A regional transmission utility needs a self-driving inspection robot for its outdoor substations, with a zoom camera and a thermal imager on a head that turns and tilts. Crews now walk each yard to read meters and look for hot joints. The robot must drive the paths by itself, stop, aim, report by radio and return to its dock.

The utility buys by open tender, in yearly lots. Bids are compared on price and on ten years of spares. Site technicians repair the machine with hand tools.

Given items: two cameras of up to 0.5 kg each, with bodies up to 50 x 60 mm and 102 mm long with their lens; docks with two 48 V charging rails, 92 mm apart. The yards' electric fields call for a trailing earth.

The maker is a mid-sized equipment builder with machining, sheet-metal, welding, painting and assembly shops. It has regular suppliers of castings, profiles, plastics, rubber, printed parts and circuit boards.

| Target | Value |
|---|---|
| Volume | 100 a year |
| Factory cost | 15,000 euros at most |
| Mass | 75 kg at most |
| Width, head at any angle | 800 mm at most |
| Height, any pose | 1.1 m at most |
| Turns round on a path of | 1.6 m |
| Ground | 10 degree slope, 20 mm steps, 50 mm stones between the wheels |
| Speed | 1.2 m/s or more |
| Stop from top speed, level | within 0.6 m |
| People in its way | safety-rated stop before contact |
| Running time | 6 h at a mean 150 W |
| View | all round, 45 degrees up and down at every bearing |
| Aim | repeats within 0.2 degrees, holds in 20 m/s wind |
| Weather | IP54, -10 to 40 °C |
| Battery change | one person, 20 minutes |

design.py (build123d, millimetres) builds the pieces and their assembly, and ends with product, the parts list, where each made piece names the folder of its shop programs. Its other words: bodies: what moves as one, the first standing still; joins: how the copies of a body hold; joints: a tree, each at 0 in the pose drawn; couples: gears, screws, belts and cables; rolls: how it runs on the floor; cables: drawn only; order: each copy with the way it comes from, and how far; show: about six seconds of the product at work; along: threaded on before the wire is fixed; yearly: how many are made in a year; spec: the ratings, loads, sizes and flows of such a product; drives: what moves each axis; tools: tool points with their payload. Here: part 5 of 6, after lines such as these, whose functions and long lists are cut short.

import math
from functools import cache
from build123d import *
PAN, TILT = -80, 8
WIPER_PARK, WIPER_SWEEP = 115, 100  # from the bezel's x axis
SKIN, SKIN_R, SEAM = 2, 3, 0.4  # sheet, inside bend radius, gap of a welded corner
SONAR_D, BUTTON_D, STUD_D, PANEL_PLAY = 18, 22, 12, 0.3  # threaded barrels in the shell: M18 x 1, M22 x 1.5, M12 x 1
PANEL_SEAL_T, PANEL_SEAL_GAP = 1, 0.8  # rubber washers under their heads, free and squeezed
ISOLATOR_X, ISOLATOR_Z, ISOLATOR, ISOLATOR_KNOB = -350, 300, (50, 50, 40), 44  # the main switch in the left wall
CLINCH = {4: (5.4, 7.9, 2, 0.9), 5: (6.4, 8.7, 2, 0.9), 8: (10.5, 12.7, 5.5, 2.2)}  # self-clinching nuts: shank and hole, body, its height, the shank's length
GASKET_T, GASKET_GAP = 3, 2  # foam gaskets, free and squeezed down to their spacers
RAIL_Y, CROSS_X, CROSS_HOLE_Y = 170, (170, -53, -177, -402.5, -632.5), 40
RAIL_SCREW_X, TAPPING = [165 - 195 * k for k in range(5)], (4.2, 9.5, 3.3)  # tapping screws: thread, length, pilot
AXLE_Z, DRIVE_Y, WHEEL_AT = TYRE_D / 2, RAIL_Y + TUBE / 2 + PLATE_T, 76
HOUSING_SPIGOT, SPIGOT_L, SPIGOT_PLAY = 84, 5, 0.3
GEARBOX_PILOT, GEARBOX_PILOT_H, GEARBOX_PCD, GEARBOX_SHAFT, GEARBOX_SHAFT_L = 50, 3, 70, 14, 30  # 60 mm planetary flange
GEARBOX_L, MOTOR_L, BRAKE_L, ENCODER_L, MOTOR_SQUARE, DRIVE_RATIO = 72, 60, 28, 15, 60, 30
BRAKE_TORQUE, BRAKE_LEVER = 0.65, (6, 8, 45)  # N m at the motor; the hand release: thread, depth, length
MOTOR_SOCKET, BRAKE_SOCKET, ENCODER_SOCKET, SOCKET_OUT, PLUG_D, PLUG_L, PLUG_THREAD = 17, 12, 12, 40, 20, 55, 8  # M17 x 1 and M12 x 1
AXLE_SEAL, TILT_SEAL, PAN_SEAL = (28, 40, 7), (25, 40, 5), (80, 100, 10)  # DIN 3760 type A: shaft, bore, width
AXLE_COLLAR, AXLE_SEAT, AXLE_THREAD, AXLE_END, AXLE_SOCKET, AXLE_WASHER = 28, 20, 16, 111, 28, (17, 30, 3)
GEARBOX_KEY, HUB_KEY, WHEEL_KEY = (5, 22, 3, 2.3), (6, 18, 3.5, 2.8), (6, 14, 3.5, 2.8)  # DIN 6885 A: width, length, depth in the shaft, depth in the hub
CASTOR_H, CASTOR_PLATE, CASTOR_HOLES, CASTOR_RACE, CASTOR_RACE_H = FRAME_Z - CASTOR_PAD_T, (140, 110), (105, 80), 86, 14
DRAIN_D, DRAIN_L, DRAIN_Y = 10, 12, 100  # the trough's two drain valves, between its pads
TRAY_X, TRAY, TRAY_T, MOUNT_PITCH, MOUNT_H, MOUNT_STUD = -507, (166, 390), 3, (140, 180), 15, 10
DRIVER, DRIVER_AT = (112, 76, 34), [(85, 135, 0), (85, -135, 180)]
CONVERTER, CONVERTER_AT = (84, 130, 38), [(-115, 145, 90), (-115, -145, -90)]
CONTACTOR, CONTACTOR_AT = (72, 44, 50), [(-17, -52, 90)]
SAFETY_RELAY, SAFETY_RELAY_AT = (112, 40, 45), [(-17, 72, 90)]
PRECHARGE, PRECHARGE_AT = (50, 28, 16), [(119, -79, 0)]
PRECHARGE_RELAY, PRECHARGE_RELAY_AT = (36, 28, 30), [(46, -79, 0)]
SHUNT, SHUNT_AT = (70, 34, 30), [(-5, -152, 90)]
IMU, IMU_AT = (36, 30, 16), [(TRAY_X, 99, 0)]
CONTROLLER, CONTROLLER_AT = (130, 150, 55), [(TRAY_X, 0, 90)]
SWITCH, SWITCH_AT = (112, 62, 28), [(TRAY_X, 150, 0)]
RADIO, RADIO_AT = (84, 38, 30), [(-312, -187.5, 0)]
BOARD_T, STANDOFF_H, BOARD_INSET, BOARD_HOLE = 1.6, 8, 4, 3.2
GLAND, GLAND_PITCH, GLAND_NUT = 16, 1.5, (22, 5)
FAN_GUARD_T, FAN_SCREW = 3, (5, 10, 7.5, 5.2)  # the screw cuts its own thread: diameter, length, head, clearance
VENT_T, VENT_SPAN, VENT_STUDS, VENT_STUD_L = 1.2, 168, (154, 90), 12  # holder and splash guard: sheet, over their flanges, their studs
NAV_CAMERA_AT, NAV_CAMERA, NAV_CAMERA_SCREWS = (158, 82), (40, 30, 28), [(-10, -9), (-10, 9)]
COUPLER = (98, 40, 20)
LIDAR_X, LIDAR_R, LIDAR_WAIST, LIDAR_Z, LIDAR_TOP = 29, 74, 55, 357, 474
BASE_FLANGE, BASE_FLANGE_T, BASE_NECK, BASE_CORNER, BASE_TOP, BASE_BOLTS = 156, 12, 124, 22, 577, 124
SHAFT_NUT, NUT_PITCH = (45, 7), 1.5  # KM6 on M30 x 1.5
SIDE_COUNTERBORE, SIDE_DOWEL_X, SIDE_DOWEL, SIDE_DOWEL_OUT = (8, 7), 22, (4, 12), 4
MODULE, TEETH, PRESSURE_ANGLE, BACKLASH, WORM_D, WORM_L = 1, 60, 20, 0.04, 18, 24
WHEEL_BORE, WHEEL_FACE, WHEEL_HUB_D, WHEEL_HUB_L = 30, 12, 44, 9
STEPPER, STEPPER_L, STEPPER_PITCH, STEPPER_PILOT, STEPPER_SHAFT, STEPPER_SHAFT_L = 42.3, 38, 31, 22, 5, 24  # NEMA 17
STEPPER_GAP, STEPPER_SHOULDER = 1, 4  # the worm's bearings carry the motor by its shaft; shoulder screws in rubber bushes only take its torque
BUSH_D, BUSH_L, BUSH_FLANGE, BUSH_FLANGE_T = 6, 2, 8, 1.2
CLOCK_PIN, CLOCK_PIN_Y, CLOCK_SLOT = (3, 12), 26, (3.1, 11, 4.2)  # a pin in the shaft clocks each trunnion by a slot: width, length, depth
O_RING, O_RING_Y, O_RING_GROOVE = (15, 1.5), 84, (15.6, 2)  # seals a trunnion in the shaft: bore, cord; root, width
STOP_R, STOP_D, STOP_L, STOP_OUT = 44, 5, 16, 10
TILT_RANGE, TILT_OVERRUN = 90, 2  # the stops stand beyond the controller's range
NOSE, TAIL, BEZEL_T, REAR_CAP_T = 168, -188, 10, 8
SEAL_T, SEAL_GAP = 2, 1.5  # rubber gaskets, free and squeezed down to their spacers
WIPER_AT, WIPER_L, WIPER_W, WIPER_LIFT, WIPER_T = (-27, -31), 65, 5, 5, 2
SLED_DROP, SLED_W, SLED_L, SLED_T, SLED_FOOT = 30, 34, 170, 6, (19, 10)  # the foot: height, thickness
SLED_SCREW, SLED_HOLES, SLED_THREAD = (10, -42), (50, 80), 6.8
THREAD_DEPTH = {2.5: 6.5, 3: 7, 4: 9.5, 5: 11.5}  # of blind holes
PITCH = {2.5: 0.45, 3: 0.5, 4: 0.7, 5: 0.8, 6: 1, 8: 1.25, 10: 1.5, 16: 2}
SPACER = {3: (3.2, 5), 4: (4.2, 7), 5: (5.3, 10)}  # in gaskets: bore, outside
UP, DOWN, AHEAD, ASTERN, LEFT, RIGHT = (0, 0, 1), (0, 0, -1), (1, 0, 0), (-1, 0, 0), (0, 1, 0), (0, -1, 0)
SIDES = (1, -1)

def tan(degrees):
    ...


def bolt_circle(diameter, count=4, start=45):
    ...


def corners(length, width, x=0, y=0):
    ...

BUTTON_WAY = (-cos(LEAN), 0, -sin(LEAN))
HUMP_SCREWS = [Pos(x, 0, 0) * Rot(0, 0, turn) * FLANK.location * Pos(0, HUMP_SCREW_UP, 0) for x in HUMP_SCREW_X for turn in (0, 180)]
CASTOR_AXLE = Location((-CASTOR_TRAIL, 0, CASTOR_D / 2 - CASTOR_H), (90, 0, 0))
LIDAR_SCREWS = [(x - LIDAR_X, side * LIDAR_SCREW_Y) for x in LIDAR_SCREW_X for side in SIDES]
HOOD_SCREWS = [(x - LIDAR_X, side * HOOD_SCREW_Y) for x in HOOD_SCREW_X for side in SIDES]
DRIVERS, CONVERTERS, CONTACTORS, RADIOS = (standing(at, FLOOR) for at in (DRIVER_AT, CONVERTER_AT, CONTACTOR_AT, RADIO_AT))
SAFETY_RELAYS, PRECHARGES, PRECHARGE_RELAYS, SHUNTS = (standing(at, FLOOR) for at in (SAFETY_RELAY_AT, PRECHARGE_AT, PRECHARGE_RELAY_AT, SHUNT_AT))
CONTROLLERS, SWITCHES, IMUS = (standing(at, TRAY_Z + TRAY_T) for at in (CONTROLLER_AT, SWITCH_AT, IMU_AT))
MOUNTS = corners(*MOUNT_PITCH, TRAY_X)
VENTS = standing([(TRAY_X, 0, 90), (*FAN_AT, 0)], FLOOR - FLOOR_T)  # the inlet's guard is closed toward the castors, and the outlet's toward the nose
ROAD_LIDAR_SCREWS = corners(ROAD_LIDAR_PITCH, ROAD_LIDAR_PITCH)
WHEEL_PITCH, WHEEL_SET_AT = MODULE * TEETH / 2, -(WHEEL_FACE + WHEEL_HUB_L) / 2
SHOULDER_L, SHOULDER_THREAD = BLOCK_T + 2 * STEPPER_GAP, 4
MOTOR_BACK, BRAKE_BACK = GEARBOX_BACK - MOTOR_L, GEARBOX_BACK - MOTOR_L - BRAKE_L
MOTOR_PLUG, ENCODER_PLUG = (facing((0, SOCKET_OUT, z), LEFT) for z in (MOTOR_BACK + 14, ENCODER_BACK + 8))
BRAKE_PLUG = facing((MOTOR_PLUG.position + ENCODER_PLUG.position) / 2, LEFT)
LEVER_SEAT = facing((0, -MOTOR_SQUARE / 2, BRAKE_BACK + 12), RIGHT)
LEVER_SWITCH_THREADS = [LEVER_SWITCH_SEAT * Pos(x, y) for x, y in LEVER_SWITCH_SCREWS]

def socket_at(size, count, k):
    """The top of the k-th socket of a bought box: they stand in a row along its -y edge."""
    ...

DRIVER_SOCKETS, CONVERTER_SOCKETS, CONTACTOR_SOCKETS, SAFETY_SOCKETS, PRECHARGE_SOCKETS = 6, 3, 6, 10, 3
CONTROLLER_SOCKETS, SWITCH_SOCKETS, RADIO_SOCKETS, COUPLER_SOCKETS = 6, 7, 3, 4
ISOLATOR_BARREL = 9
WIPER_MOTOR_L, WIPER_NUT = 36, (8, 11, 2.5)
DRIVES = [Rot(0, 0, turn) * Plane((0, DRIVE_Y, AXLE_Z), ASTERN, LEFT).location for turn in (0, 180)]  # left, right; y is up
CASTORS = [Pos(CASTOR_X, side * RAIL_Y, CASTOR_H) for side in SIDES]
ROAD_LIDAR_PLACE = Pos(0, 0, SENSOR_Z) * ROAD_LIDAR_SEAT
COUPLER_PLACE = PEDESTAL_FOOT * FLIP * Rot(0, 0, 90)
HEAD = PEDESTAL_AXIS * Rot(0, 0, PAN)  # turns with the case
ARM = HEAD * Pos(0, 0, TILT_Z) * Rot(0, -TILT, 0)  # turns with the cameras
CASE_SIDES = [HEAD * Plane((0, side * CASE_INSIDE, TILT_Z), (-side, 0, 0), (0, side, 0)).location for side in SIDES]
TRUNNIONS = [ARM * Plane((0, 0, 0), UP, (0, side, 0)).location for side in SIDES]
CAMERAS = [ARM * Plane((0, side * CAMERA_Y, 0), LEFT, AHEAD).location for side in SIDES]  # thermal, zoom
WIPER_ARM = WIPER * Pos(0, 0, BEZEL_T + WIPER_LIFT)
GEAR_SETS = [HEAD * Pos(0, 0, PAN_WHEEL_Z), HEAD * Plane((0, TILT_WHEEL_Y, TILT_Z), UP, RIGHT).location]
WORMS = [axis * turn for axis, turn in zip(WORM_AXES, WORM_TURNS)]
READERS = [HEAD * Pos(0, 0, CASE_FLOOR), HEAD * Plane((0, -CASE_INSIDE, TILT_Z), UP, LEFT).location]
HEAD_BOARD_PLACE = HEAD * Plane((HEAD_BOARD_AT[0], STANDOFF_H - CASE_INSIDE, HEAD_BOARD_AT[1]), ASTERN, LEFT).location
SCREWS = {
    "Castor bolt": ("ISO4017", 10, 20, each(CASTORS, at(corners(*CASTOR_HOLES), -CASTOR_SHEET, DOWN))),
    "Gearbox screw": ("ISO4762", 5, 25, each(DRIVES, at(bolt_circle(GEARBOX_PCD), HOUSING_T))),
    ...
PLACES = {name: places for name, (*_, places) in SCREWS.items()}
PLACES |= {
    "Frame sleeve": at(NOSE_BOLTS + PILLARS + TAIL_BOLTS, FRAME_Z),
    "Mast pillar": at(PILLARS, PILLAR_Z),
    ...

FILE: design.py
# ======== The product

def copies(name, first=1, last=None):
    return [f"{name}-{k}" for k in range(first, (last or len(PLACES[name])) + 1)]


def share(name, k):
    """The first (1) or second (2) half of a piece's copies: left and right, or pan and tilt."""
    half = len(PLACES[name]) // 2
    return copies(name, (k - 1) * half + 1, k * half)


def of(k, *names):
    return [f"{name}-{k}" for name in names]


def point(frame, *local):
    return [round(v, 3) for v in (frame * Pos(*local)).position]


def way(frame, local=UP):
    return [round(v, 5) for v in (frame * Pos(*local)).position - frame.position]


def made(folder, material, finish):
    return {"folder": folder, "material": material, "finish": finish}


def bought(name, material, finish, grams, threads=()):
    return {"bought": name, "material": material, "finish": finish, "grams": grams} | ({"threads": list(threads)} if threads else {})


def thread(d, start, end, male=False, pitch=None):
    return {"male": male, "d": d, "pitch": pitch or PITCH[d], "from": list(start), "to": list(end)}


def threads(d, points, z0, z1):
    return [thread(d, (x, y, z0), (x, y, z1)) for x, y in points]


def barrel(d, pitch):
    return [thread(d, (0, 0, -14), (0, 0, -0.5), True, pitch)]


def socket_thread(d, face, male):
    return thread(d, point(face, 0, 0, 0), point(face, 0, 0, -PLUG_THREAD), male, 1)


def panel_nut(d, pitch, height, grams):
    return bought(f"panel nut M{d} x {pitch}", "brass", "nickel", grams, [thread(d, (0, 0, 0), (0, 0, height), pitch=pitch)])


def bearing(name, size):
    return {f"{name} {ring} ring": {"bought": f"BEARING {size}"} for ring in ("inner", "outer")}


def lip_seal(size, grams):
    return bought("rotary shaft seal {} x {} x {}, type A, nbr".format(*size), "rubber", "black rubber", grams)


def spacer(d, height, grams):
    return bought(f"aluminium round spacer M{d} x {height:g}, plain, outside {SPACER[d][1]}", "aluminium", "aluminium", grams)


def sealing_washer(d):
    return bought(f"flat sealing washer {d} x {d + 4} x {PANEL_SEAL_T}, EPDM", "rubber EPDM", "black rubber", 0.2)


def parallel_key(key, grams):
    return bought(f"round-ended parallel key {key[0]} x {key[0]} x {key[1]}, DIN 6885", "steel C45", "bright steel", grams)


BLUE, WHITE, GREY, BLACK = "#1279dc paint", "#e9edf2 paint", "dark grey paint", "black plastic"
SHEET, PLATE, SECTION, STEEL, STAINLESS = "aluminium 5052-H32", "aluminium 6061-T6", "aluminium 6063-T6", "mild steel S235", "stainless steel 303"
GEARMOTOR = f"brushless servo gearmotor 48 V 200 W 3000 rpm, planetary gearbox 30:1, 24 V spring brake of {BRAKE_TORQUE} N m with hand release, 2500-line encoder"
WHEEL_NAME = "wire-spoked wheel 12 inch, alloy rim 203, keyed hub with a 20 mm bore, with tube and treaded pneumatic tyre 12 x 2.125"
EARTH_NAME = "trailing earth strap, tinned copper braid 11 x 0.8 in an insulating sleeve"
STEPPER_NAME = "hybrid stepper motor NEMA 17 with socket, 42 x 38, 5 mm shaft with a flat, 1.7 A, 0.42 N m"
CASTOR_NAME = "swivel castor, top plate 140 x 110, 160 x 40 rubber, trail 45, 135 kg"
LIDAR_NAME = "outdoor scanning lidar 190 degrees, 80 m, 20 W by power over Ethernet"
ENCODER_NAME = "magnetic encoder ring and reader 48, bore 30, absolute 18 bit, 5 V"
SLIP_RING_NAME = "capsule slip ring 15.5 mm, 24 ways 2 A, Ethernet rated"
ANTENNA_NAME = "whip antenna 2.4 / 5 GHz on a sealed M12 stud base"
WIPER_NAME = "sealed miniature wiper gear motor 12 V 1 W, oscillating and self-parking, 30 rpm, 0.15 N m, M8 bush"
MOUNT_NAME = "anti-vibration mount 15 x 15, with an M4 x 10 stud at each end"
CAMERA_THREADS = [thread(3, (0, -SLED_DROP, -back), (0, 6 - SLED_DROP, -back)) for back in SLED_HOLES]

PIECES = {
    "Frame rail": made("frame_rail", STEEL, GREY),
    "Cross tube": made("cross_tube", STEEL, GREY),
    "Frame sleeve": made("frame_sleeve", STEEL, GREY),
    "Drive plate": made("drive_plate", STEEL, GREY),
    "Castor pad": made("castor_pad", STEEL, GREY),
    "Floor": made("floor", SHEET, "anodised aluminium"),
    "Floor gasket": made("floor_gasket", "foam", "black foam"),
    "Axle housing": made("axle_housing", PLATE, "anodised aluminium"),
    "Axle": made("axle", "stainless steel 420", "stainless steel"),
    "Seal sleeve": made("seal_sleeve", STAINLESS, "stainless steel"),
    "Mast pillar": made("mast_pillar", PLATE, "anodised aluminium"),
    "Battery box end": made("battery_box_end", SHEET, "anodised aluminium"),
    "Bumper": made("bumper", PLATE, "anodised aluminium"),
    "Sensor plate": made("sensor_plate", SHEET, "anodised aluminium"),
    "Charging bracket": made("charging_bracket", STEEL, "#c9d0d8 paint"),
    "Contact block": made("contact_block", "acetal (POM)", BLACK),
    "Charging contact": made("charging_contact", "phosphor bronze", "nickel"),
    "Battery box": made("battery_box", SHEET, "anodised aluminium"),
    "Battery strap": made("battery_strap", SHEET, "anodised aluminium"),
    "Battery pad": made("battery_pad", "foam", "black foam"),
    "Air filter": made("air_filter", "foam", "grey foam"),
    "Electronics tray": made("electronics_tray", SHEET, "anodised aluminium"),
    "Power board": made("power_board", "FR4", "green plastic"),
    "Shell": made("shell", SHEET, BLUE),
    "Left fender": made("left_fender", SHEET, BLUE),
    "Right fender": made("right_fender", SHEET, BLUE),
    "Side sill": made("side_sill", SHEET, BLUE),
    "End sill": made("end_sill", SHEET, BLUE),
    "Pedestal gasket": made("pedestal_gasket", "foam", "black foam"),
    "Lidar seal": made("lidar_seal", "foam", "black foam"),
    "Hump bracket": made("hump_bracket", SHEET, BLUE),
    "Hump": made("hump", "ASA", BLUE),
    "Hump gasket": made("hump_gasket", "foam", "black foam"),
    "Antenna pad": made("antenna_pad", "rubber EPDM", "black rubber"),
    "Pedestal": made("pedestal", SECTION, WHITE),
    "Pedestal plate": made("pedestal_plate", PLATE, WHITE),
    "Lidar bracket": made("lidar_bracket", SHEET, "anodised aluminium"),
    "Lidar hood": made("lidar_hood", "PA12", BLUE),
    "Pan base": made("pan_base", PLATE, WHITE),
    "Pan shaft": made("pan_shaft", STAINLESS, "stainless steel"),
    "Pan hub": made("pan_hub", PLATE, WHITE),
    "Case floor": made("case_floor", PLATE, WHITE),
    "Left case side": made("left_case_side", PLATE, WHITE),
    "Right case side": made("right_case_side", PLATE, WHITE),
    "Case cover": made("case_cover", SHEET, WHITE),
    "Cover gasket": made("cover_gasket", "foam", "black foam"),
    "Slip ring fork": made("slip_ring_fork", SHEET, "anodised aluminium"),
    "Pan spacer": made("pan_spacer", PLATE, "aluminium"),
    "Worm": made("worm", "alloy steel 42CrMo4", "steel"),
    "Worm block": made("worm_block", PLATE, "aluminium"),
    "Head board": made("head_board", "FR4", "green plastic"),
    "Seal cap": made("seal_cap", PLATE, WHITE),
    "Tilt shaft": made("tilt_shaft", STAINLESS, "stainless steel"),
    "Trunnion": made("trunnion", STAINLESS, "stainless steel"),
    "Camera tube": made("camera_tube", SECTION, WHITE),
    "Camera gasket": made("camera_gasket", "rubber EPDM", "black rubber"),
    "Thermal bezel": made("thermal_bezel", PLATE, WHITE),
    "Zoom bezel": made("zoom_bezel", PLATE, WHITE),
    "Rear cap": made("rear_cap", PLATE, WHITE),
    "Camera sled": made("camera_sled", PLATE, "anodised aluminium"),
    "Left sunshield": made("left_sunshield", SHEET, WHITE),
    "Right sunshield": made("right_sunshield", SHEET, WHITE),
    "Wiper arm": made("wiper_arm", "stainless steel 304", "stainless steel"),
    "Wiper blade": made("wiper_blade", "rubber EPDM", "black rubber"),
    "Case tie": made("case_tie", PLATE, "aluminium"),
    "Filter holder": made("filter_holder", SHEET, "anodised aluminium"),
    "Splash guard": made("splash_guard", SHEET, "anodised aluminium"),
    "Gearbox": bought(GEARMOTOR, "steel and aluminium", "aluminium", 750, threads(5, bolt_circle(GEARBOX_PCD), -SPIGOT_L, -SPIGOT_L - 12)),
    "Gearbox output": bought(GEARMOTOR, "steel", "steel", 400),
    "Drive stator": bought(GEARMOTOR, "laminated steel and copper", "black paint", 750, [socket_thread(MOTOR_SOCKET, MOTOR_PLUG, True)]),
    "Drive rotor": bought(GEARMOTOR, "steel and magnets", "steel", 260),
    "Drive brake": bought(GEARMOTOR, "steel", "black paint", 400, [
        thread(BRAKE_LEVER[0], point(LEVER_SEAT, 0, 0, 0), point(LEVER_SEAT, 0, 0, -BRAKE_LEVER[1] - 2)), socket_thread(BRAKE_SOCKET, BRAKE_PLUG, True),
        *[thread(3, point(hole, 0, 0, 0), point(hole, 0, 0, -THREAD_DEPTH[3])) for hole in LEVER_SWITCH_THREADS],
    ]),
    "Drive encoder": bought(GEARMOTOR, "PA6", BLACK, 60, [socket_thread(ENCODER_SOCKET, ENCODER_PLUG, True)]),
    "Brake lever": bought("latching hand-release lever for the motor's brake, M6 stud", "stainless steel and PA6", "red plastic", 16, [thread(BRAKE_LEVER[0], (0, 0, 0), (0, 0, -BRAKE_LEVER[1]), True)]),
    "Lever switch": bought("sealed miniature plunger switch with lead, 1 NC with positive opening, 24 V 1 A, opens at 0.8 of 4 mm travel, IP67", "PBT", BLACK, 10),
    "Motor plug": bought("keyed power plug M17 x 1, 3 + PE ways, 20 A, IP67", "brass and PA6", "nickel", 45, [socket_thread(MOTOR_SOCKET, Pos(), False)]),
    "Brake plug": bought("keyed plug M12 x 1, 3 ways, 4 A, with varistor, IP67", "brass and PA6", "nickel", 30, [socket_thread(BRAKE_SOCKET, Pos(), False)]),
    "Encoder plug": bought("keyed signal plug M12 x 1, 8 ways, IP67", "brass and PA6", "nickel", 30, [socket_thread(ENCODER_SOCKET, Pos(), False)]),
    "Spoked wheel": bought(WHEEL_NAME, "aluminium and steel", "polished aluminium", 650),
    "Tyre": bought(WHEEL_NAME, "rubber", "black rubber", 620),
    "Castor plate": bought(CASTOR_NAME, "zinc steel", "#8f8560 zinc", 700),
    "Castor fork": bought(CASTOR_NAME, "zinc steel", "#8f8560 zinc", 900),
    "Castor wheel": bought(CASTOR_NAME, "rubber", "black rubber", 700),
    "Battery": bought("lithium iron phosphate pack 48 V 20 Ah with 40 A fuse, management board, protection, thermistor, RS-485 gauge, wake input, 60 W heater fed from the charge port, and charging barred below 5 C", "cells in an aluminium case", "#27405e plastic", 9500),
    "Servo driver": bought("servo driver 48 V, 8 A rated, 20 A peak, CAN, with brake output and safe torque off", "aluminium case", "black paint", 350),
    "Converter 12 V": bought("dc converter 48 V to 12 V, 100 W, fused", "aluminium case", "aluminium", 480),
    "Converter 24 V": bought("dc converter 48 V to 24 V, 150 W, fused", "aluminium case", "aluminium", 480),
    "Contactor": bought("dc contactor 48 V 50 A with mirror contact, coil 24 V 3 W", "PA6", BLACK, 240),
    "Safety relay": bought("two-channel safety relay 24 V 3 W, 6 NO of 3 A and one on-delayed by 1 s, with enable input, cross-fault and contactor monitoring", "PA6", "yellow plastic", 260),
    "Precharge resistor": bought("aluminium-housed resistor 47 ohm 50 W with a thermal fuse", "aluminium case", "aluminium", 35),
    "Precharge relay": bought("dc relay 60 V 6 A, 1 NO and 1 NC with guided contacts, coil 24 V 1 W", "PA6", BLACK, 45),
    "Shunt regulator": bought("shunt regulator 60 V, 400 J a stop, with its brake resistor", "aluminium case", "aluminium", 130),
    "Fuse box": bought("blade fuse box 58 V, three ways: 30 A, 5 A, 5 A", "PA6", BLACK, 90),
    "Mast coupler": bought("keyed feed-through coupler, three Ethernet sockets and one of 6 ways 5 A", "PA6", BLACK, 70),
    "Isolator": bought("two-pole battery isolator 60 V 63 A for a keyed 22 mm hole", "PA6", BLACK, 130, [thread(BUTTON_D, (0, 0, 0), (0, 0, ISOLATOR_BARREL), True, 1.5)]),
    "Isolator knob": bought("lockable isolator knob 44 mm with its collar nut, IP65", "PA6", BLACK, 22, [thread(BUTTON_D, (0, 0, 0), (0, 0, ISOLATOR_BARREL), pitch=1.5)]),
    "Isolator seal": bought(f"flat sealing washer {BUTTON_D} x {ISOLATOR_KNOB - 4} x {PANEL_SEAL_T}, EPDM", "rubber EPDM", "black rubber", 1),
    "Inertial unit": bought("inertial measuring unit 5 V, USB", "aluminium case", "orange paint", 35),
    "Radio": bought("industrial wireless bridge 300 Mbit/s, 2 x 2, 6 W by power over Ethernet", "aluminium case", "aluminium", 220),
    "Navigation controller": bought("fanless navigation computer 12 V 35 W, Ethernet, CAN, RS-485, USB", "aluminium case", GREY, 1300),
    "Network switch": bought("industrial Ethernet switch 12 V 4 W, 6 ports, 60 W of power over Ethernet", "steel case", "#2d5c9a paint", 260),
    "Fan": bought("axial fan 120 x 120 x 38, 24 V 7 W, 185 m3/h", "PBT", BLACK, 304),
    "Fan guard": bought("moulded finger guard for a 120 mm fan", "PA6", BLACK, 20),
    "Fan screw": bought("countersunk thread-cutting fan screw {} x {}".format(*FAN_SCREW), "zinc steel", "zinc steel", 1.5, [thread(FAN_SCREW[0], (0, 0, -1.5), (0, 0, -FAN_SCREW[1]), True, -1.6)]),
    "Drain valve": bought(f"snap-in duckbill drain valve for a {DRAIN_D} mm hole in {SKIN} mm sheet", "rubber EPDM", "black rubber", 0.8),
    "Humidity probe": bought("humidity and temperature probe M12, 24 V, RS-485", "PA6", "grey plastic", 12, barrel(STUD_D, 1)),
    "Road lidar": bought("miniature road-sensing lidar 270 degrees, 10 m, 3 W by power over Ethernet", "PC", BLACK, 190, threads(4, ROAD_LIDAR_SCREWS, 0, -8)),

    "Navigation camera": bought("sealed miniature navigation camera 5 V, USB", "aluminium case", "aluminium", 60, threads(3, NAV_CAMERA_SCREWS, 0, -6)),
    "Lidar case": bought(LIDAR_NAME, "aluminium", "#c3c9d2 paint", 1100, threads(5, LIDAR_SCREWS, LIDAR_TOP, LIDAR_TOP - 9) + threads(4, HOOD_SCREWS, LIDAR_TOP, LIDAR_TOP - 8)),
    "Lidar window": bought(LIDAR_NAME, "PC", BLACK, 900),
    "Sonar": bought("ultrasonic sensor M18, 2 m, 24 V, RS-485, IP67", "PBT", BLACK, 25, barrel(SONAR_D, 1)),
    "Status lamp": bought("green LED lamp for a 22 mm hole, 24 V, IP65", "PC", "#35e08c plastic", 18, barrel(BUTTON_D, 1.5)),
    "Start button": bought("green push button for a 22 mm hole, 2 NO, IP65", "PA6", "#12703f plastic", 22, barrel(BUTTON_D, 1.5)),
    "Off button": bought("red push button for a 22 mm hole, 1 NO, IP65", "PA6", "#d8324a plastic", 22, barrel(BUTTON_D, 1.5)),
    "Emergency stop": bought("one-piece emergency stop for a 22 mm hole, 32 mm head, latching, 2 NC, IP65", "PA6", "#9c1f1c plastic", 40, barrel(BUTTON_D, 1.5)),
    "Antenna base": bought(ANTENNA_NAME, "brass", "#dfe3ea paint", 60, barrel(STUD_D, 1)),
    "Antenna whip": bought(ANTENNA_NAME, "stainless steel", "black paint", 10),
    "Earth strap": bought(EARTH_NAME, "copper", "tin", 11) | {"flexible": True},
    "Earth sleeve": bought(EARTH_NAME, "silicone", "black rubber", 2),
    "Ring lug": bought("crimp ring lug M4, 2.5 mm2, tinned copper", "copper", "tin", 1.5),
    "Tray mount plates": bought(MOUNT_NAME, "zinc steel", "zinc steel", 6, [thread(4, (0, 0, z), (0, 0, z + side * MOUNT_STUD), True) for z, side in zip((MOUNT_H, 0), SIDES)]),
    "Tray mount rubber": bought(MOUNT_NAME, "rubber", "black rubber", 2.4),
    "Worm wheel": bought(f"throated bronze worm wheel, module {MODULE}, {TEETH} teeth, for a single-start {WORM_D} mm worm to DIN 3976, bored {WHEEL_BORE} with keyway", "phosphor bronze", "bronze", 290, [
        thread(5, (-WHEEL_HUB_D / 2, 0, WHEEL_SET_AT), (-WHEEL_BORE / 2, 0, WHEEL_SET_AT)),
    ]),
    "Stepper screw": bought(f"stainless shoulder screw {STEPPER_SHOULDER} x {SHOULDER_L}, M3", "stainless steel", "stainless steel", 2.2, [thread(3, (0, 0, -SHOULDER_L), (0, 0, -SHOULDER_L - SHOULDER_THREAD), True)]),
    "Stepper bush": bought(f"flanged rubber bush, bore {STEPPER_SHOULDER}, for a {BUSH_D} mm hole", "rubber NBR", "black rubber", 0.1),
    "Wave washer": bought("wave spring washer for a 55 mm bearing seat, 54.6 x 48 x 0.7, 120 N at 2 mm", "spring steel", "blackened steel", 2.9) | {"flexible": True},
    "Tilt wave washer": bought("wave spring washer for a 47 mm bearing seat, 46.6 x 40 x 0.5, 80 N at 1.5 mm", "spring steel", "blackened steel", 1.8) | {"flexible": True},
    "Circlip": bought("bore circlip DIN 472 47 x 1.75, groove 49.5 x 1.85", "spring steel", "blackened steel", 6.5) | {"flexible": True},
    "Junction block": bought("self-adhesive junction block, 8 ways in, keyed sockets out", "PA6", "grey plastic", 9),
    "Stepper stator": bought(STEPPER_NAME, "laminated steel", "black paint", 215, threads(3, corners(STEPPER_PITCH, STEPPER_PITCH), 0, -4.5)),
    "Stepper rotor": bought(STEPPER_NAME, "steel", "ground steel", 65),
    "Encoder ring": bought(ENCODER_NAME, "steel", "blackened steel", 75),
    "Encoder reader": bought(ENCODER_NAME, "zinc", "zinc", 30),
    "Slip ring stator": bought(SLIP_RING_NAME, "PA6", BLACK, 12),
    "Slip ring rotor": bought(SLIP_RING_NAME, "PA6", "grey plastic", 6),
    "Zoom camera": bought("network zoom camera block 32x, 5 to 160 mm, 12 V 6 W", "aluminium and glass", "black paint", 380, CAMERA_THREADS),
    "Thermal imager": bought("network thermal imager 384 x 288, 15 mm lens, 12 V 3 W, with audio input", "aluminium and germanium", GREY, 260, CAMERA_THREADS),
    "Glass window": bought("coated glass window 46 x 3", "glass", "#10151f glass", 12),
    "Germanium window": bought("coated germanium window 46 x 3", "germanium", "#10151f glass", 27),
    "Fill lamp": bought("sealed LED fill lamp 14 mm, 12 V 1 W", "PC", "#1c2431 plastic", 3),
    "Microphone": bought("weatherproof microphone 18 mm on an M5 stud", "aluminium", "black paint", 14, [thread(5, (0, 0, 0), (0, 4.5, 0), True)]),
    "Heater": bought("self-limiting PTC heater pad 12 V 4 W, 45 C, with thermostat and thermal fuse", "aluminium", "aluminium", 10),
    "Desiccant": bought("self-adhesive silica gel pack 10 g", "silica gel", "white plastic", 12),
    "Wiper motor": bought(WIPER_NAME, "brass", "brass", 20, [thread(8, (0, 0, BEZEL_T - 3), (0, 0, BEZEL_T + 3), True, 0.75)]),
    "Wiper shaft": bought(WIPER_NAME, "stainless steel", "stainless steel", 3, threads(3, [(0, 0)], BEZEL_T + WIPER_LIFT + WIPER_T, BEZEL_T + WIPER_LIFT + WIPER_T - 8)),
    "Cable bush": bought("ribbed nylon cable bush for an 11 mm hole, bore 8", "PA6", BLACK, 0.6),
    "Sonar seal": sealing_washer(SONAR_D),
    "Button seal": sealing_washer(BUTTON_D),
    "Probe seal": sealing_washer(STUD_D),
    "Wiper nut": panel_nut(8, 0.75, WIPER_NUT[2], 1),
    "Sonar nut": panel_nut(SONAR_D, 1, 4, 8),
    "Button nut": panel_nut(BUTTON_D, 1.5, 5, 8),
    "Stud nut": panel_nut(STUD_D, 1, 4, 4),
    "Pan shaft nut": bought("slotted shaft nut KM6, M30 x 1.5", "steel", "blackened steel", 43, [thread(WHEEL_BORE, (0, 0, 0), (0, 0, SHAFT_NUT[1]), pitch=NUT_PITCH)]),  # tightened to 40 N m
    "Weld nut": bought("hexagon weld nut DIN929 M10", STEEL, GREY, 10, threads(10, [(0, 0)], 0, 8)),
    "Standoff": bought("brass board pillar M3 x 8, with a 6 mm stud", "brass", "brass", 1.8, [thread(3, (0, 0, -0.5), (0, 0, -6), True), thread(3, (0, 0, STANDOFF_H), (0, 0, STANDOFF_H - 6))]),
    "Shield spacer": bought("aluminium round spacer M3 x 3, plain, outside 6", "aluminium", "aluminium", 0.2),
    "Cover spacer": spacer(3, GASKET_GAP, 0.06),
    "Gasket spacer": spacer(4, SEAL_GAP, 0.1),
    "Sill spacer": spacer(5, GASKET_GAP, 0.3),
    "Hump washer": bought("plastic washer M4, 4.3 x 12 x 1, wide, nylon", "PA66", BLUE, 0.11),
    "Hub key": parallel_key(HUB_KEY, 4.7),
    "Wheel key": parallel_key(WHEEL_KEY, 3.6),
    "Axle seal": lip_seal(AXLE_SEAL, 9),
    "Tilt seal": lip_seal(TILT_SEAL, 12),
    "Pan seal": lip_seal(PAN_SEAL, 50),
    **bearing("Inner axle bearing", "6005"),
    **bearing("Outer axle bearing", "6204"),
    **bearing("Tilt bearing", "6005"),
    **bearing("Worm bearing", "608"),
    "Pan bearing inner ring": bought("ball bearing 6006-2RS, 30 x 55 x 13", "bearing steel", "steel", 40),
    "Pan bearing outer ring": bought("ball bearing 6006-2RS, 30 x 55 x 13", "bearing steel", "steel", 76),
    "Floor nut": {"bought": "CLINCH M5"},
    "Sill nut": {"bought": "CLINCH M5"},
    "Nose nut": bought("self-clinching nut M8, for a 10.5 hole in sheet of 2.3 or more", "zinc steel", "zinc steel", 4, threads(8, [(0, 0)], -CLINCH[8][3], CLINCH[8][2])),
    "Floor screw": {"bought": "TAPPING {}x{}".format(*TAPPING)},
    "Cable gland": {"bought": f"GLAND M{GLAND}"},
    "Gland nut": panel_nut(GLAND, GLAND_PITCH, GLAND_NUT[1], 8),
    **{name: {"bought": "CLINCH M4"} for name in ("Hump nut", "Floor unit nut", "Tray unit nut", "Strap nut")},
    **{name: {"bought": "ISO10511 M4"} for name in ("Mount nut", "Earth nut", "Terminal nut", "Vent nut")},
    "Vent stud": {"bought": f"STUD M4x{VENT_STUD_L}"},
    "Frame nut": {"bought": "ISO7040 M8"},
    "Axle nut": bought(f"low nylon-insert nut DIN985 M{AXLE_THREAD}", "zinc steel", "zinc steel", 32, threads(AXLE_THREAD, [(0, 0)], 0, 12)),  # tightened to 60 N m
    "Axle washer": {"bought": f"ISO7089 M{AXLE_THREAD}"},
    "Stop pin": bought(f"spring pin {STOP_D} x {STOP_L}, slotted, ISO 8752", "stainless spring steel 301", "stainless steel", 1.5),
    **{name: {"bought": f"ISO2338 {d}x{length}", "finish": "stainless steel"} for name, (d, length) in (("Tilt pin", (STOP_D, STOP_L)), ("Side dowel", SIDE_DOWEL), ("Clock pin", CLOCK_PIN))},
    "Trunnion seal": {"bought": "ORING {}x{}".format(*O_RING)},
    **{name: {"bought": f"{standard} M{d}x{length}", "finish": "stainless steel"} for name, (standard, d, length, _) in SCREWS.items()},
}
for painted, finish in (("Base bolt", "blackened steel"), ("Hump screw", BLUE), *[(name, WHITE) for name in ("Bezel screw", "Rear cap screw", "Side screw", "Tie screw", "Cover screw", "Shield screw", "Block screw")]):
    PIECES[painted]["finish"] = finish

# ---- What moves, and how
BODIES, JOINTS, COUPLES, DRIVEN = {"chassis": ["Floor-1"]}, [], [], []


def hinge(name, on, members, frame, axis=UP, **more):
    BODIES[name] = members
    JOINTS.append({"name": name, "type": "hinge", "on": on, "moves": name, "at": point(frame, 0, 0, 0), "axis": way(frame, axis), **more})


for k, side, name in ((1, 1, "left"), (2, -1, "right")):
    turning = of(k, "Axle", "Gearbox output", "Inner axle bearing inner ring", "Outer axle bearing inner ring", "Seal sleeve", "Hub key", "Axle washer", "Axle nut", "Spoked wheel", "Tyre")
    hinge(f"{name} wheel", "chassis", turning, DRIVES[k - 1] * Pos(0, 0, WHEEL_AT), (0, 0, side))
    hinge(f"{name} rotor", "chassis", of(k, "Drive rotor"), DRIVES[k - 1] * Pos(0, 0, MOTOR_BACK + MOTOR_L / 2), (0, 0, side))
    hinge(f"{name} swivel", "chassis", of(k, "Castor fork"), CASTORS[k - 1] * Pos(0, 0, -CASTOR_RACE_H))
    hinge(f"{name} castor wheel", f"{name} swivel", of(k, "Castor wheel"), CASTORS[k - 1] * CASTOR_AXLE, DOWN)
    COUPLES.append({"follows": f"{name} rotor", "drive": f"{name} wheel", "ratio": DRIVE_RATIO, "between": of(k, "Drive rotor", "Gearbox output"), "unit": True})
    DRIVEN.append({"joint": f"{name} wheel", "by": of(k, "Drive stator", "Drive rotor"), "rated": 17, "peak": 40, "speed": 600, "brake": True})

hinge("pan", "chassis", [
    *of(1, "Pan hub", "Case floor", "Left case side", "Right case side", "Case cover", "Cover gasket", "Case tie", "Wave washer", "Tilt wave washer", "Head board", "Slip ring rotor", "Slip ring fork"),
    *[copy for name in ("Pan bearing outer ring", "Tilt bearing outer ring", "Stepper stator", "Encoder reader", "Seal cap", "Tilt seal") for copy in copies(name, 1, 2)],
    *copies("Worm block", 1, 4), *copies("Worm bearing outer ring", 1, 4), *share("Standoff", 2),
    *[copy for name in ("Pan hub screw", "Stepper bush", "Stepper screw", "Worm block screw", "Fork screw", "Reader screw", "Head board screw") for copy in copies(name)],
    *[copy for name in ("Side dowel", "Side screw", "Tie screw", "Seal cap screw", "Cover spacer", "Cover screw", "Stop pin") for copy in copies(name)],
], HEAD * Pos(0, 0, BASE_TOP))
hinge("tilt", "pan", [
    *of(1, "Tilt shaft", "Thermal bezel", "Zoom bezel", "Germanium window", "Glass window", "Microphone", "Thermal imager", "Zoom camera", "Wiper motor", "Wiper nut", "Left sunshield", "Right sunshield"),
    *of(2, "Worm wheel", "Wheel key", "Wheel set screw", "Encoder ring"),
    *[copy for name in ("Trunnion", "Tilt bearing inner ring", "Camera tube", "Rear cap", "Camera sled") for copy in copies(name, 1, 2)],
    *[copy for name in ("Clock pin", "Trunnion seal", "Trunnion set screw", "Trunnion screw", "Cable bush", "Tilt pin", "Camera gasket", "Gasket spacer", "Bezel screw") for copy in copies(name)],
    *[copy for name in ("Rear cap screw", "Desiccant", "Fill lamp", "Sled screw", "Camera screw", "Heater", "Junction block", "Shield spacer", "Shield screw") for copy in copies(name)],
], ARM, RIGHT, range=[-TILT_RANGE - TILT, TILT_RANGE - TILT], after={"pan": -PAN})  # in full when it looks ahead; elsewhere as TILT_LIMITS allow
for k, name, ratio, speed in ((1, "pan", TEETH, 60), (2, "tilt", -TEETH, 30)):
    hinge(f"{name} worm", "pan", of(k, "Worm", "Stepper rotor", "Worm set screw") + copies("Worm bearing inner ring", 2 * k - 1, 2 * k), WORMS[k - 1])
    COUPLES.append({"follows": f"{name} worm", "drive": name, "ratio": ratio, "between": of(k, "Worm", "Worm wheel")})  # the pan worm walks round its fixed wheel
    DRIVEN.append({"joint": name, "by": of(k, "Stepper stator", "Stepper rotor"), "rated": 5, "peak": 8, "speed": speed})  # the worm locks itself
hinge("wiper", "tilt", of(1, "Wiper shaft", "Wiper arm", "Wiper blade", "Wiper screw"), WIPER_ARM, DOWN, range=[0, WIPER_SWEEP])
DRIVEN.append({"joint": "wiper", "by": of(1, "Wiper motor", "Wiper shaft"), "rated": 0.15, "peak": 0.3, "speed": 180})

# ---- Joins: the frame is MIG welded, shell and battery box TIG welded; windows and lamps are bonded with silicone; foam gaskets and pads are self-adhesive and peel off
JOINS = [
    *[[tube, rail, "weld"] for tube in copies("Cross tube", 1, len(CROSS_X)) for rail in copies("Frame rail", 1, 2)],
    *[[*of(k, name, "Frame rail"), "weld"] for k in (1, 2) for name in ("Drive plate", "Castor pad")],
    *[[name, f"Cross tube-{CROSS_X.index(round(place.position.X, 1)) + 1}", "weld"] for name, place in zip(copies("Frame sleeve"), PLACES["Frame sleeve"])],
    *[[nut, f"Castor pad-{k}", "weld"] for k in (1, 2) for nut in share("Weld nut", k)],
    *[[piece, "Shell-1", "weld"] for piece in [*of(1, "Left fender", "Right fender"), *copies("Side sill", 1, 2), *copies("End sill", 1, 2), *copies("Hump bracket", 1, len(HUMP_SCREWS))]],
    *[[piece, "Floor-1", "press"] for piece in copies("Floor nut") + copies("Floor unit nut") + copies("Nose nut") + copies("Vent stud")],
    *[[nut, "Battery strap-1", "press"] for nut in copies("Strap nut")],
    *[[end, "Battery box-1", "weld"] for end in copies("Battery box end", 1, 2)],
    *[[nut, "Electronics tray-1", "press"] for nut in copies("Tray unit nut")],
    *[[nut, f"Side sill-{k}", "press"] for k in (1, 2) for nut in share("Sill nut", k)],
    *[[*of(k + 1, "Hump nut", "Hump bracket"), "press"] for k in range(len(HUMP_SCREWS))],
    *[[f"Worm bearing inner ring-{k + 1}", f"Worm-{k // 2 + 1}", "press"] for k in range(4)],
    *[[*of(k + 1, "Worm bearing outer ring", "Worm block"), "press"] for k in range(4)],
    ["Pan seal-1", "Pan base-1", "press"],
    ["Pan bearing outer ring-1", "Pan hub-1", "glue"],  # retaining compound; the upper ring floats on the wave washer
    ["Tilt bearing outer ring-1", "Left case side-1", "press"],  # the right ring floats on its wave washer
    ["Encoder ring-1", "Pan shaft-1", "glue"],
    ["Encoder ring-2", "Tilt shaft-1", "glue"],
    *[[pin, "Case floor-1", "press"] for pin in copies("Side dowel")],
    *[[pin, "Tilt shaft-1", "press"] for pin in copies("Clock pin")],
    *[[piece, "Shell-1", "glue"] for piece in of(1, "Hump gasket", "Pedestal gasket")],
    ["Floor gasket-1", "Floor-1", "glue"],
    *[[valve, "Battery box-1", "snap"] for valve in copies("Drain valve")],
    ["Lidar seal-1", "Pedestal-1", "glue"],
    ["Cover gasket-1", "Case cover-1", "glue"],
    *[[f"Battery pad-{k + 1}", seat, "glue"] for k, seat in enumerate(("Battery box-1", "Battery box-1", "Battery strap-1"))],
    ["Germanium window-1", "Thermal bezel-1", "glue"],
    *[[piece, "Zoom bezel-1", "glue"] for piece in ["Glass window-1", *copies("Fill lamp")]],
    ["Wiper blade-1", "Wiper arm-1", "glue"],
]
# A bead of sealant closes the gaps round the pedestal's plates and the battery box's ends; it is not listed
BEDDED = [("Battery box-1", "Floor-1"), ("Pan base-1", "Pedestal plate-2"), ("Pan hub-1", "Case floor-1")]
for k, plate in ((1, "Left case side-1"), (2, "Right case side-1")):
    pairs = [
        ("Inner axle bearing inner ring", "Axle"), ("Outer axle bearing inner ring", "Axle"), ("Outer axle bearing outer ring", "Axle housing"),
        ("Axle seal", "Axle housing"), ("Tilt seal", "Seal cap"), ("Tilt pin", "Camera tube"), ("Cable bush", "Trunnion"),
    ]
    JOINS += [[*of(k, *pair), "press"] for pair in pairs]
    JOINS += [[f"Pan bearing inner ring-{k}", "Pan shaft-1", "press"], [f"Tilt bearing inner ring-{k}", "Tilt shaft-1", "press"], [*of(k, "Circlip", "Axle housing"), "snap"]]
    JOINS += [[pin, plate, "press"] for pin in share("Stop pin", k)]
    JOINS += [[*of(k, *pair), "glue"] for pair in (("Heater", "Camera sled"), ("Junction block", "Camera sled"), ("Desiccant", "Rear cap"))]
    BEDDED += [(plate, "Case floor-1"), (plate, f"Seal cap-{k}"), of(k, "Trunnion", "Camera tube")]
JOINS += [[*pair, "glue"] for pair in BEDDED]  # screws hold these faces; what lies between them is a liquid gasket that parts again


# ---- Order of assembly
def put(names, towards=None, travel=60):
    return {"put": [names] if isinstance(names, str) else names} | ({"from": list(towards), "travel": travel} if towards else {})


def drive_in(names, travel=40):
    """Steps that bring screws, nuts and pins in along their own axes."""
    steps = {}
    for name in names:
        piece, _, k = name.rpartition("-")
        steps.setdefault(tuple(way(PLACES[piece][int(k) - 1])), []).append(name)
    return [put(group, towards, travel) for towards, group in steps.items()]


def from_inside(names, towards):
    """Up into the shell from below, then out to its wall."""
    return {"put": names, "path": [[50 * v for v in towards], [0, 0, -220]]}


def aside(name, steps, towards, travel):
    """Built on the bench, then brought in."""
    return [{"group": name, "steps": steps}, put("@" + name, towards, travel)]


def rings(name, k):
    return of(k, f"{name} inner ring", f"{name} outer ring")


def drive_steps(k):
    """Each bearing is pressed by the ring that is tight, while the other ring is free or backed by a sleeve."""
    out, inward = way(DRIVES[k - 1]), way(DRIVES[k - 1], DOWN)
    unit = [
        put(f"Axle housing-{k}"), put(rings("Outer axle bearing", k), inward, 70), put(f"Circlip-{k}", inward, 60),
        *aside(f"axle {k}", [put(f"Axle-{k}"), put(rings("Inner axle bearing", k), inward, 20)], inward, 130), put(f"Axle seal-{k}", out),
        put(of(k, "Gearbox", "Gearbox output", "Drive stator", "Drive rotor", "Drive brake", "Drive encoder"), inward), *drive_in(share("Gearbox screw", k), 110),
        put(f"Seal sleeve-{k}", out), *drive_in([f"Hub key-{k}"], 60),
    ]
    return [
        *aside(f"drive unit {k}", unit, out, 260), *drive_in(share("Housing screw", k), 120), *drive_in(of(k, "Brake lever"), 12),
        {"put": of(k, "Lever switch"), "path": [[3, 0, 0], [30 * v for v in out], [60, 0, 0]]}, *drive_in(share("Lever switch screw", k)), *drive_in(of(k, "Motor plug", "Encoder plug"), 20),
        put(of(k, "Spoked wheel", "Tyre"), out, 70), put(f"Axle washer-{k}", out), put(f"Axle nut-{k}", out),
    ]


def castor_steps(k):
    steps = [put(of(k, "Castor plate", "Castor fork", "Castor wheel"), DOWN, 220)]
    for bolt, (_, y) in zip(share("Castor bolt", k), corners(*CASTOR_HOLES)):
        steps.append({"put": [bolt], "path": [[0, 0, -24], [0, math.copysign(20, y), 0], [0, 0, -200]]})
    return steps


def worm_steps(k):
    """A worm with its bearings, blocks and motor; it is slid into mesh against a shim that gives the backlash, and screwed down."""
    motor, outer = way(WORMS[k - 1]), way(WORMS[k - 1], DOWN)
    unit = [
        put(f"Worm-{k}"), put(rings("Worm bearing", 2 * k - 1), motor, 20), put(rings("Worm bearing", 2 * k), outer, 20),
        *aside(f"motor block {k}", [put(f"Worm block-{2 * k - 1}"), *drive_in(share("Stepper bush", k), 15)], motor, 20),
        put(of(k, "Stepper stator", "Stepper rotor"), motor, 40), *drive_in(share("Stepper screw", k), 80), *drive_in([f"Worm set screw-{k}"]), put(f"Worm block-{2 * k}", outer, 20),
    ]
    return [*aside(f"worm unit {k}", unit, way(GEAR_SETS[k - 1], ASTERN), 130), *drive_in(share("Worm block screw", k), 150)]


def side_steps(k, plate, before, after=()):
    """A side plate is fitted out and goes onto its dowels; its seal cap comes last, so that a sleeve reaches the bearing's inner ring."""
    out = way(CASE_SIDES[k - 1])
    return [
        *aside(f"case side {k}", [put(plate), *drive_in(share("Stop pin", k)), *before], out, 220), *drive_in(share("Side screw", k)), *after,
        *aside(f"seal cap {k}", [put(f"Seal cap-{k}"), put(f"Tilt seal-{k}", out, 20)], out, 30), *drive_in(share("Seal cap screw", k)),
    ]


def camera_steps(k, bezel, camera, shield, fittings):
    ahead, astern, up, out = way(CAMERAS[k - 1]), way(CAMERAS[k - 1], DOWN), way(CAMERAS[k - 1], LEFT), way(TRUNNIONS[k - 1])
    spacers, inward = share("Gasket spacer", k), way(TRUNNIONS[k - 1], DOWN)
    sled = [put(f"Camera sled-{k}"), put(camera, up), *drive_in(share("Camera screw", k)), put(of(k, "Heater", "Junction block"), up)]
    front = [put(bezel), *fittings, *aside(f"sled {k}", sled, astern, 60), *drive_in(share("Sled screw", k), 180)]
    housing = [
        put(f"Camera tube-{k}"), *drive_in([f"Tilt pin-{k}"]), *aside(f"trunnion {k}", [put(f"Trunnion-{k}"), *drive_in([f"Cable bush-{k}"])], inward, 30),
        *drive_in(share("Trunnion screw", k), 90), put(f"Trunnion seal-{k}", inward, 70),
        put(f"Camera gasket-{2 * k - 1}", ahead), put(spacers[:4], ahead), *aside(f"bezel {k}", front, ahead, 190), *drive_in(share("Bezel screw", k)),
        put(f"Camera gasket-{2 * k}", astern), put(spacers[4:], astern), *aside(f"rear cap {k}", [put(f"Rear cap-{k}"), put(f"Desiccant-{k}", ahead)], astern, 30), *drive_in(share("Rear cap screw", k)),
        *drive_in(share("Shield spacer", k)), put(shield, up, 100), *drive_in(share("Shield screw", k)),
    ]
    return [*aside(f"camera {k}", housing, out, 250), *drive_in(share("Trunnion set screw", k), 70)]


FORWARD, BACKWARD = way(CAMERAS[0]), way(CAMERAS[0], DOWN)
MAST = [
    put("Pedestal-1"), put("Pedestal plate-1", DOWN), *drive_in(copies("Pedestal foot screw")), put("Pedestal plate-2", UP), *drive_in(copies("Pedestal screw")), put("Lidar seal-1", AHEAD),
    *aside("lidar", [put(of(1, "Lidar case", "Lidar window")), put("Lidar bracket-1", UP), *drive_in(copies("Lidar screw"))], AHEAD, 60), *drive_in(copies("Lidar bracket screw"), 140),
    put("Lidar hood-1", UP, 80), *drive_in(copies("Hood screw"), 70),
    # Pan joint: the inner rings are pressed on while they lie open, and the outer rings slide in the hub
    *aside("pan base", [put("Pan base-1"), put("Pan shaft-1", UP, 80), *drive_in(copies("Pan shaft screw"), 140), put("Pan seal-1", UP, 100)], UP, 60), *drive_in(copies("Base bolt"), 140),
    put(rings("Pan bearing", 1), UP, 110), put("Pan spacer-1", UP, 100),
    *aside("pan hub", [put("Pan hub-1"), put("Case floor-1", UP, 30), *drive_in(copies("Pan hub screw") + copies("Side dowel"))], UP, 120),
    put("Wave washer-1", UP), put(rings("Pan bearing", 2), UP),
    put("Encoder ring-1", UP), *drive_in(["Wheel key-1"], 120), put("Worm wheel-1", UP), put("Pan shaft nut-1", UP), *drive_in(["Wheel set screw-1"], 120),
    put("Encoder reader-1", way(HEAD, AHEAD), 80), *drive_in(share("Reader screw", 1)),
    put(of(1, "Slip ring stator", "Slip ring rotor"), UP), *drive_in(copies("Slip ring screw")),
    *worm_steps(1), put("Slip ring fork-1", UP), *drive_in(copies("Fork screw")),
    # Tilt joint: the left bearing is pressed to its shoulder, and the shaft stands in it while its worm is set; the right one is pressed on the shaft and slides in its plate
    *side_steps(1, "Left case side-1", [
        put(rings("Tilt bearing", 1), way(CASE_SIDES[0]), 30),
        *aside("tilt shaft", [
            put("Tilt shaft-1"), *drive_in(["Wheel key-2", *copies("Clock pin")]), put("Worm wheel-2", way(ARM, LEFT)), *drive_in(["Wheel set screw-2"]), put("Encoder ring-2", way(ARM, RIGHT)),
        ], way(ARM, RIGHT), 40),
        *worm_steps(2), put("Case tie-1", way(ARM, RIGHT)), *drive_in(["Tie screw-1"]),
    ]),
    *side_steps(2, "Right case side-1", [
        put("Encoder reader-2", way(READERS[1])), *drive_in(share("Reader screw", 2) + share("Standoff", 2)), put("Head board-1", way(HEAD_BOARD_PLACE)), *drive_in(copies("Head board screw")),
    ], [*drive_in(["Tie screw-2"]), put(rings("Tilt bearing", 2), way(CASE_SIDES[1]), 30), put("Tilt wave washer-1", way(CASE_SIDES[1]), 30)]),
    *camera_steps(1, "Thermal bezel-1", "Thermal imager-1", "Left sunshield-1", [put("Germanium window-1", FORWARD), put("Microphone-1", way(CAMERAS[0], RIGHT))]),
    *camera_steps(2, "Zoom bezel-1", "Zoom camera-1", "Right sunshield-1", [
        put(["Glass window-1", *copies("Fill lamp")], FORWARD), put(of(1, "Wiper motor", "Wiper shaft"), BACKWARD), put("Wiper nut-1", FORWARD),
        *aside("wiper", [put("Wiper arm-1"), put("Wiper blade-1", BACKWARD)], FORWARD, 30), *drive_in(copies("Wiper screw")),
    ]),
    *aside("case cover", [put("Case cover-1"), put("Cover gasket-1", DOWN, 200), *[put(share("Cover spacer", k), way(HEAD, (-side, 0, 0)), 20) for k, side in enumerate(SIDES, 1)]], UP, 220),
    *drive_in(copies("Cover screw")),
    # The mast's leads hang out of its foot, and are plugged into the coupler before it is screwed on
    put("Mast coupler-1", DOWN), *drive_in(copies("Coupler screw")),
]
ORDER = [
    # Weld the frame
    put("Frame rail-1"), put(copies("Cross tube", 1, len(CROSS_X)), RIGHT), put("Frame rail-2", RIGHT), *drive_in(copies("Frame sleeve")),
    put("Drive plate-1", LEFT), put("Drive plate-2", RIGHT),
    *[step for k in (1, 2) for step in aside(f"castor pad {k}", [put(f"Castor pad-{k}"), *drive_in(share("Weld nut", k))], DOWN, 40)],
    *aside("floor", [put("Floor-1"), *drive_in(copies("Floor nut") + copies("Floor unit nut") + copies("Nose nut")), put(copies("Vent stud"), UP, 20)], UP, 40), *drive_in(copies("Floor screw")),
    *drive_in(copies("Cable gland") + copies("Gland nut"), 80), put("Probe seal-1", DOWN, 100), put("Humidity probe-1", DOWN, 100), *drive_in(["Stud nut-3"]),
    put("Fan-1", UP), *drive_in(share("Fan screw", 1), 60), put("Fan guard-1", UP), *drive_in(share("Fan screw", 2)),
    *[put(copies(name, 1, len(VENTS)), DOWN, 100) for name in ("Air filter", "Filter holder", "Splash guard")], *drive_in(copies("Vent nut"), 60),
    put("Floor gasket-1", UP), *drive_in(copies("Sill spacer")),
    # Running gear
    *drive_steps(1), *drive_steps(2), *castor_steps(1), *castor_steps(2),
    put("Bumper-1", DOWN, 220),
    *aside("nose sensors", [
        put("Sensor plate-1"), put("Road lidar-1", way(ROAD_LIDAR_PLACE, DOWN)), put("Navigation camera-1", DOWN), *drive_in(copies("Road lidar screw") + copies("Navigation camera screw")),
    ], DOWN, 200), *drive_in(copies("Nose bolt"), 80),
    *aside("charging bracket", [put("Charging bracket-1"), put(of(1, "Earth strap", "Earth sleeve"), ASTERN), *drive_in(copies("Earth screw") + copies("Earth nut"), 80)], DOWN, 220),
    *drive_in(copies("Tail bolt"), 80), *drive_in(copies("Frame nut"), 200),
    {"group": "charging contacts", "steps": [
        put("Contact block-1"), put(copies("Charging contact", 1, 2), AHEAD), *drive_in(copies("Contact screw"), 80),
        *drive_in(copies("Terminal screw")), *drive_in(copies("Ring lug")), *drive_in(copies("Terminal nut")),
    ]},
    {"put": ["@charging contacts"], "path": [[20, 0, 0], [0, 0, -200]]}, *drive_in(copies("Block screw")),
    # Battery and electronics
    *aside("battery box", [
        put("Battery box-1"), put("Battery box end-1", AHEAD), put("Battery box end-2", ASTERN), *drive_in(copies("Drain valve"), 140), put(copies("Battery pad", 1, 2), UP, 140),
    ], UP, 420), *drive_in(copies("Box screw")),
    put("Battery-1", UP, 420), *aside("battery strap", [put("Battery strap-1"), *drive_in(copies("Strap nut"), 120), put("Battery pad-3", DOWN, 120)], UP, 300), *drive_in(copies("Strap screw"), 120),
    put([*copies("Servo driver", 1, 2), *of(1, "Converter 12 V", "Converter 24 V", "Contactor", "Safety relay", "Precharge resistor", "Precharge relay", "Shunt regulator", "Fuse box", "Radio")], UP, 300),
    *drive_in(copies("Floor unit screw") + copies("Fuse box screw"), 120),
    *[put(of(k + 1, "Tray mount plates", "Tray mount rubber"), UP) for k in range(len(MOUNTS))], *drive_in(share("Mount nut", 1), 230),
    *aside("electronics tray", [
        put("Electronics tray-1"), *drive_in(copies("Tray unit nut")), put(of(1, "Navigation controller", "Network switch", "Inertial unit"), UP), *drive_in(copies("Tray unit screw"), 80),
        *drive_in(share("Standoff", 1)), put("Power board-1", UP), *drive_in(copies("Power board screw")),
    ], UP, 120), *drive_in(share("Mount nut", 2), 100), *drive_in(copies("Mast pillar")),
    # Shell
    *aside("shell", [
        put("Shell-1"), put("Left fender-1", LEFT), put("Right fender-1", RIGHT),
        from_inside(["End sill-1"], ASTERN), from_inside(["End sill-2"], AHEAD),
        *[step for k in (1, 2) for step in aside(f"side sill {k}", [put(f"Side sill-{k}"), *drive_in(share("Sill nut", k))], DOWN, 120)],
        *[step for k in range(1, len(HUMP_SCREWS) + 1) for step in aside(f"hump bracket {k}", [put(f"Hump bracket-{k}"), *drive_in([f"Hump nut-{k}"], 15)], UP, 60)],
        put(of(1, "Hump gasket", "Pedestal gasket"), UP, 80), *drive_in(copies("Sonar seal") + copies("Button seal")), *drive_in(copies("Sonar")),
        put("Status lamp-1", ASTERN), put(of(1, "Start button", "Off button", "Emergency stop"), BUTTON_WAY),
        from_inside(["Isolator-1"], RIGHT), put("Isolator seal-1", LEFT), put("Isolator knob-1", LEFT),
        put(copies("Antenna pad", 1, 2), UP), *[put(of(k, "Antenna base", "Antenna whip"), UP) for k in (1, 2)],
        *[from_inside(step["put"], step["from"]) for step in drive_in(copies("Sonar nut") + copies("Button nut"))], *drive_in(copies("Stud nut", 1, 2), 220),
    ], UP, 400), *drive_in(copies("Shell screw"), 230),
    put("Hump-1", UP, 250), *drive_in(copies("Hump washer")), *drive_in(copies("Hump screw")),
    # The mast is built and tried on the bench. Four leads come up through the deck to its coupler; then it is set on its pillars, whose spigots keep its aim
    *aside("mast", MAST, UP, 300), *drive_in(copies("Pedestal bolt"), 220),
    # The brakes' plugs lie under the bolts of the front pillars, and so come last
    *drive_in(copies("Brake plug"), 20),
]

# ---- Cables; each has all the cores of its unit, and those that pass a bore get their plug's housing after threading
# They are tied in looms every 100 mm, with spare length at the shell and the mast; they are drawn singly, without ties or spare
# 48 V: battery (20 Ah, its own 40 A fuse) > isolator, worked from outside > fuse box, on two cores of 4 mm2
#   30 A fuse > contactor > both servo drivers (20 A peak each, for seconds) and the shunt regulator, on 2.5 mm2; a 5 A fuse > each converter, on 0.75 mm2
#   the precharge relay puts the 47 ohm resistor across the contactor, and fills the drivers' capacitors in the second before that closes; with both open the bus is dead
#   each driver feeds its motor by one cable, and reads its encoder by another; CAN runs controller > right > left driver; the shunt regulator takes the 80 J of a stop
#   the charging contacts go to the battery's charge port, whose blocking diode keeps them dead; ahead of that diode the dock feeds the pack's heater (1.3 A)
#   the battery's board bars charging until the cells have reached 5 C, and switches the heater off once they are warm
# 24 V, 6 A: converter > power board > safety relay and the coils that it feeds (0.9 A, own 2 A fuse), fan (0.3 A), status lamp, humidity probe and seven sonars (RS-485 chain), and the head (2.5 A)
#   each contact of the emergency stop has its own channel in the safety relay, which finds a short between them or to the supply
#   the left lever's switch lies in series in one channel, the right lever's in the other: while a brake is released by hand, the relay can't be armed
#   the relay drops both drivers' safe-torque-off inputs and the coils of contactor (0.13 A) and precharge relay; their mirror contacts bar a restart if one has welded
#   each spring brake (0.3 A) has its own cable from the relay: two of the relay's contacts in series feed it, and it returns by its driver's brake output, so either closes it
#   a contact of its own tells the power board, which passes it through a diode and a resistor to the head's stepper drivers
#   the board's own microcontroller hears the sonars and holds the relay's enable input: it lets go if a sonar reads less than the way to stop, or the computer is silent for 0.1 s
#   on a way down steeper than 5 degrees the controller keeps to 0.5 m/s
#   Start wakes the battery and arms the relay. Off shuts the computer down and then sends the battery to sleep, so that nothing draws
#   the battery's board reports charge, current and temperature by RS-485
# 12 V, 8 A: converter > navigation controller (USB: inertial unit, navigation camera) and network switch (power over Ethernet: both lidars, radio)
# Head: 24 V, the stop line, RS-485 and two Ethernet lines pass the coupler and the slip ring to the head board, which drives both steppers (1.5 A) and reads both encoders (5 V)
#   its 12 V, 2 A rail and the Ethernet go through the tilt shaft to a junction block in each housing, and on to the camera and its self-limiting heater
#   two transistors on the head board switch the wiper and the lamps; the thermal imager takes the microphone
def spot(body, frame, *local):
    return body, (frame * Pos(*local)).position


def fixed(*points):
    return [("chassis", Vector(p)) for p in points]


def cable(d, finish, path):
    """Along a path of (body, point) corners, each rounded to four diameters or to what its legs allow."""
    points = [p for _, p in path]
    legs = [b - a for a, b in zip(points, points[1:])]
    ways = [leg.normalized() for leg in legs]
    wanted = [0, *[4 * d * tan(a.get_angle(b) / 2) for a, b in zip(ways, ways[1:])], 0]
    room = [min(1, (leg.length - 1) / (a + b or 1)) for leg, a, b in zip(legs, wanted, wanted[1:])]
    through = [(path[0][0], points[0], ways[0])]
    for k in range(1, len(legs)):
        back = wanted[k] * min(room[k - 1:k + 1])
        through += [(path[k][0], points[k] - ways[k - 1] * back, ways[k - 1]), (path[k][0], points[k] + ways[k] * back, ways[k])]
    through.append((path[-1][0], points[-1], ways[-1]))
    return {"d": d, "finish": finish, "through": [[body, [round(v, 2) for v in p], [round(v, 4) for v in w]] for body, p, w in through]}


def over(start, level, *plan):
    """Up or down from a socket to a level, along it through the plan points, and from there to the last point."""
    *plan, end = plan
    return fixed(start, (*start[:2], level), *[(x, y, level) for x, y in plan], (*end[:2], level), end)


def sockets(frames, size, count):
    return [[point(frame, *socket_at(size, count, k)) for k in range(count)] for frame in frames]


POWER, MOTOR, DATA, SIGNAL = "red rubber", "orange rubber", "#2f7d4f rubber", "black rubber"
LEFT_DRIVER, RIGHT_DRIVER = sockets(DRIVERS, DRIVER, DRIVER_SOCKETS)  # motor, encoder, power, safe torque off, CAN, CAN
RAIL_12, RAIL_24 = sockets(CONVERTERS, CONVERTER, CONVERTER_SOCKETS)
(AT_CONTACTOR,) = sockets(CONTACTORS, CONTACTOR, CONTACTOR_SOCKETS)  # shunt regulator, right driver, precharge relay, fuse, coil, left driver
(AT_RELAY,) = sockets(SAFETY_RELAYS, SAFETY_RELAY, SAFETY_SOCKETS)  # contactor, precharge relay, right driver, brake and lever, board, stop, left lever, brake and driver
(AT_PRECHARGE_RELAY,) = sockets(PRECHARGE_RELAYS, PRECHARGE_RELAY, PRECHARGE_SOCKETS)  # contactor, coil, resistor
(AT_COUPLER,) = sockets([COUPLER_PLACE], COUPLER, COUPLER_SOCKETS)
(AT_CONTROLLER,), (AT_SWITCH,), (AT_RADIO,) = sockets(CONTROLLERS, CONTROLLER, CONTROLLER_SOCKETS), sockets(SWITCHES, SWITCH, SWITCH_SOCKETS), sockets(RADIOS, RADIO, RADIO_SOCKETS)
AT_IMU, AT_PRECHARGE, AT_SHUNT = (point(frames[0], *socket_at(size, 1, 0)) for frames, size in ((IMUS, IMU), (PRECHARGES, PRECHARGE), (SHUNTS, SHUNT)))
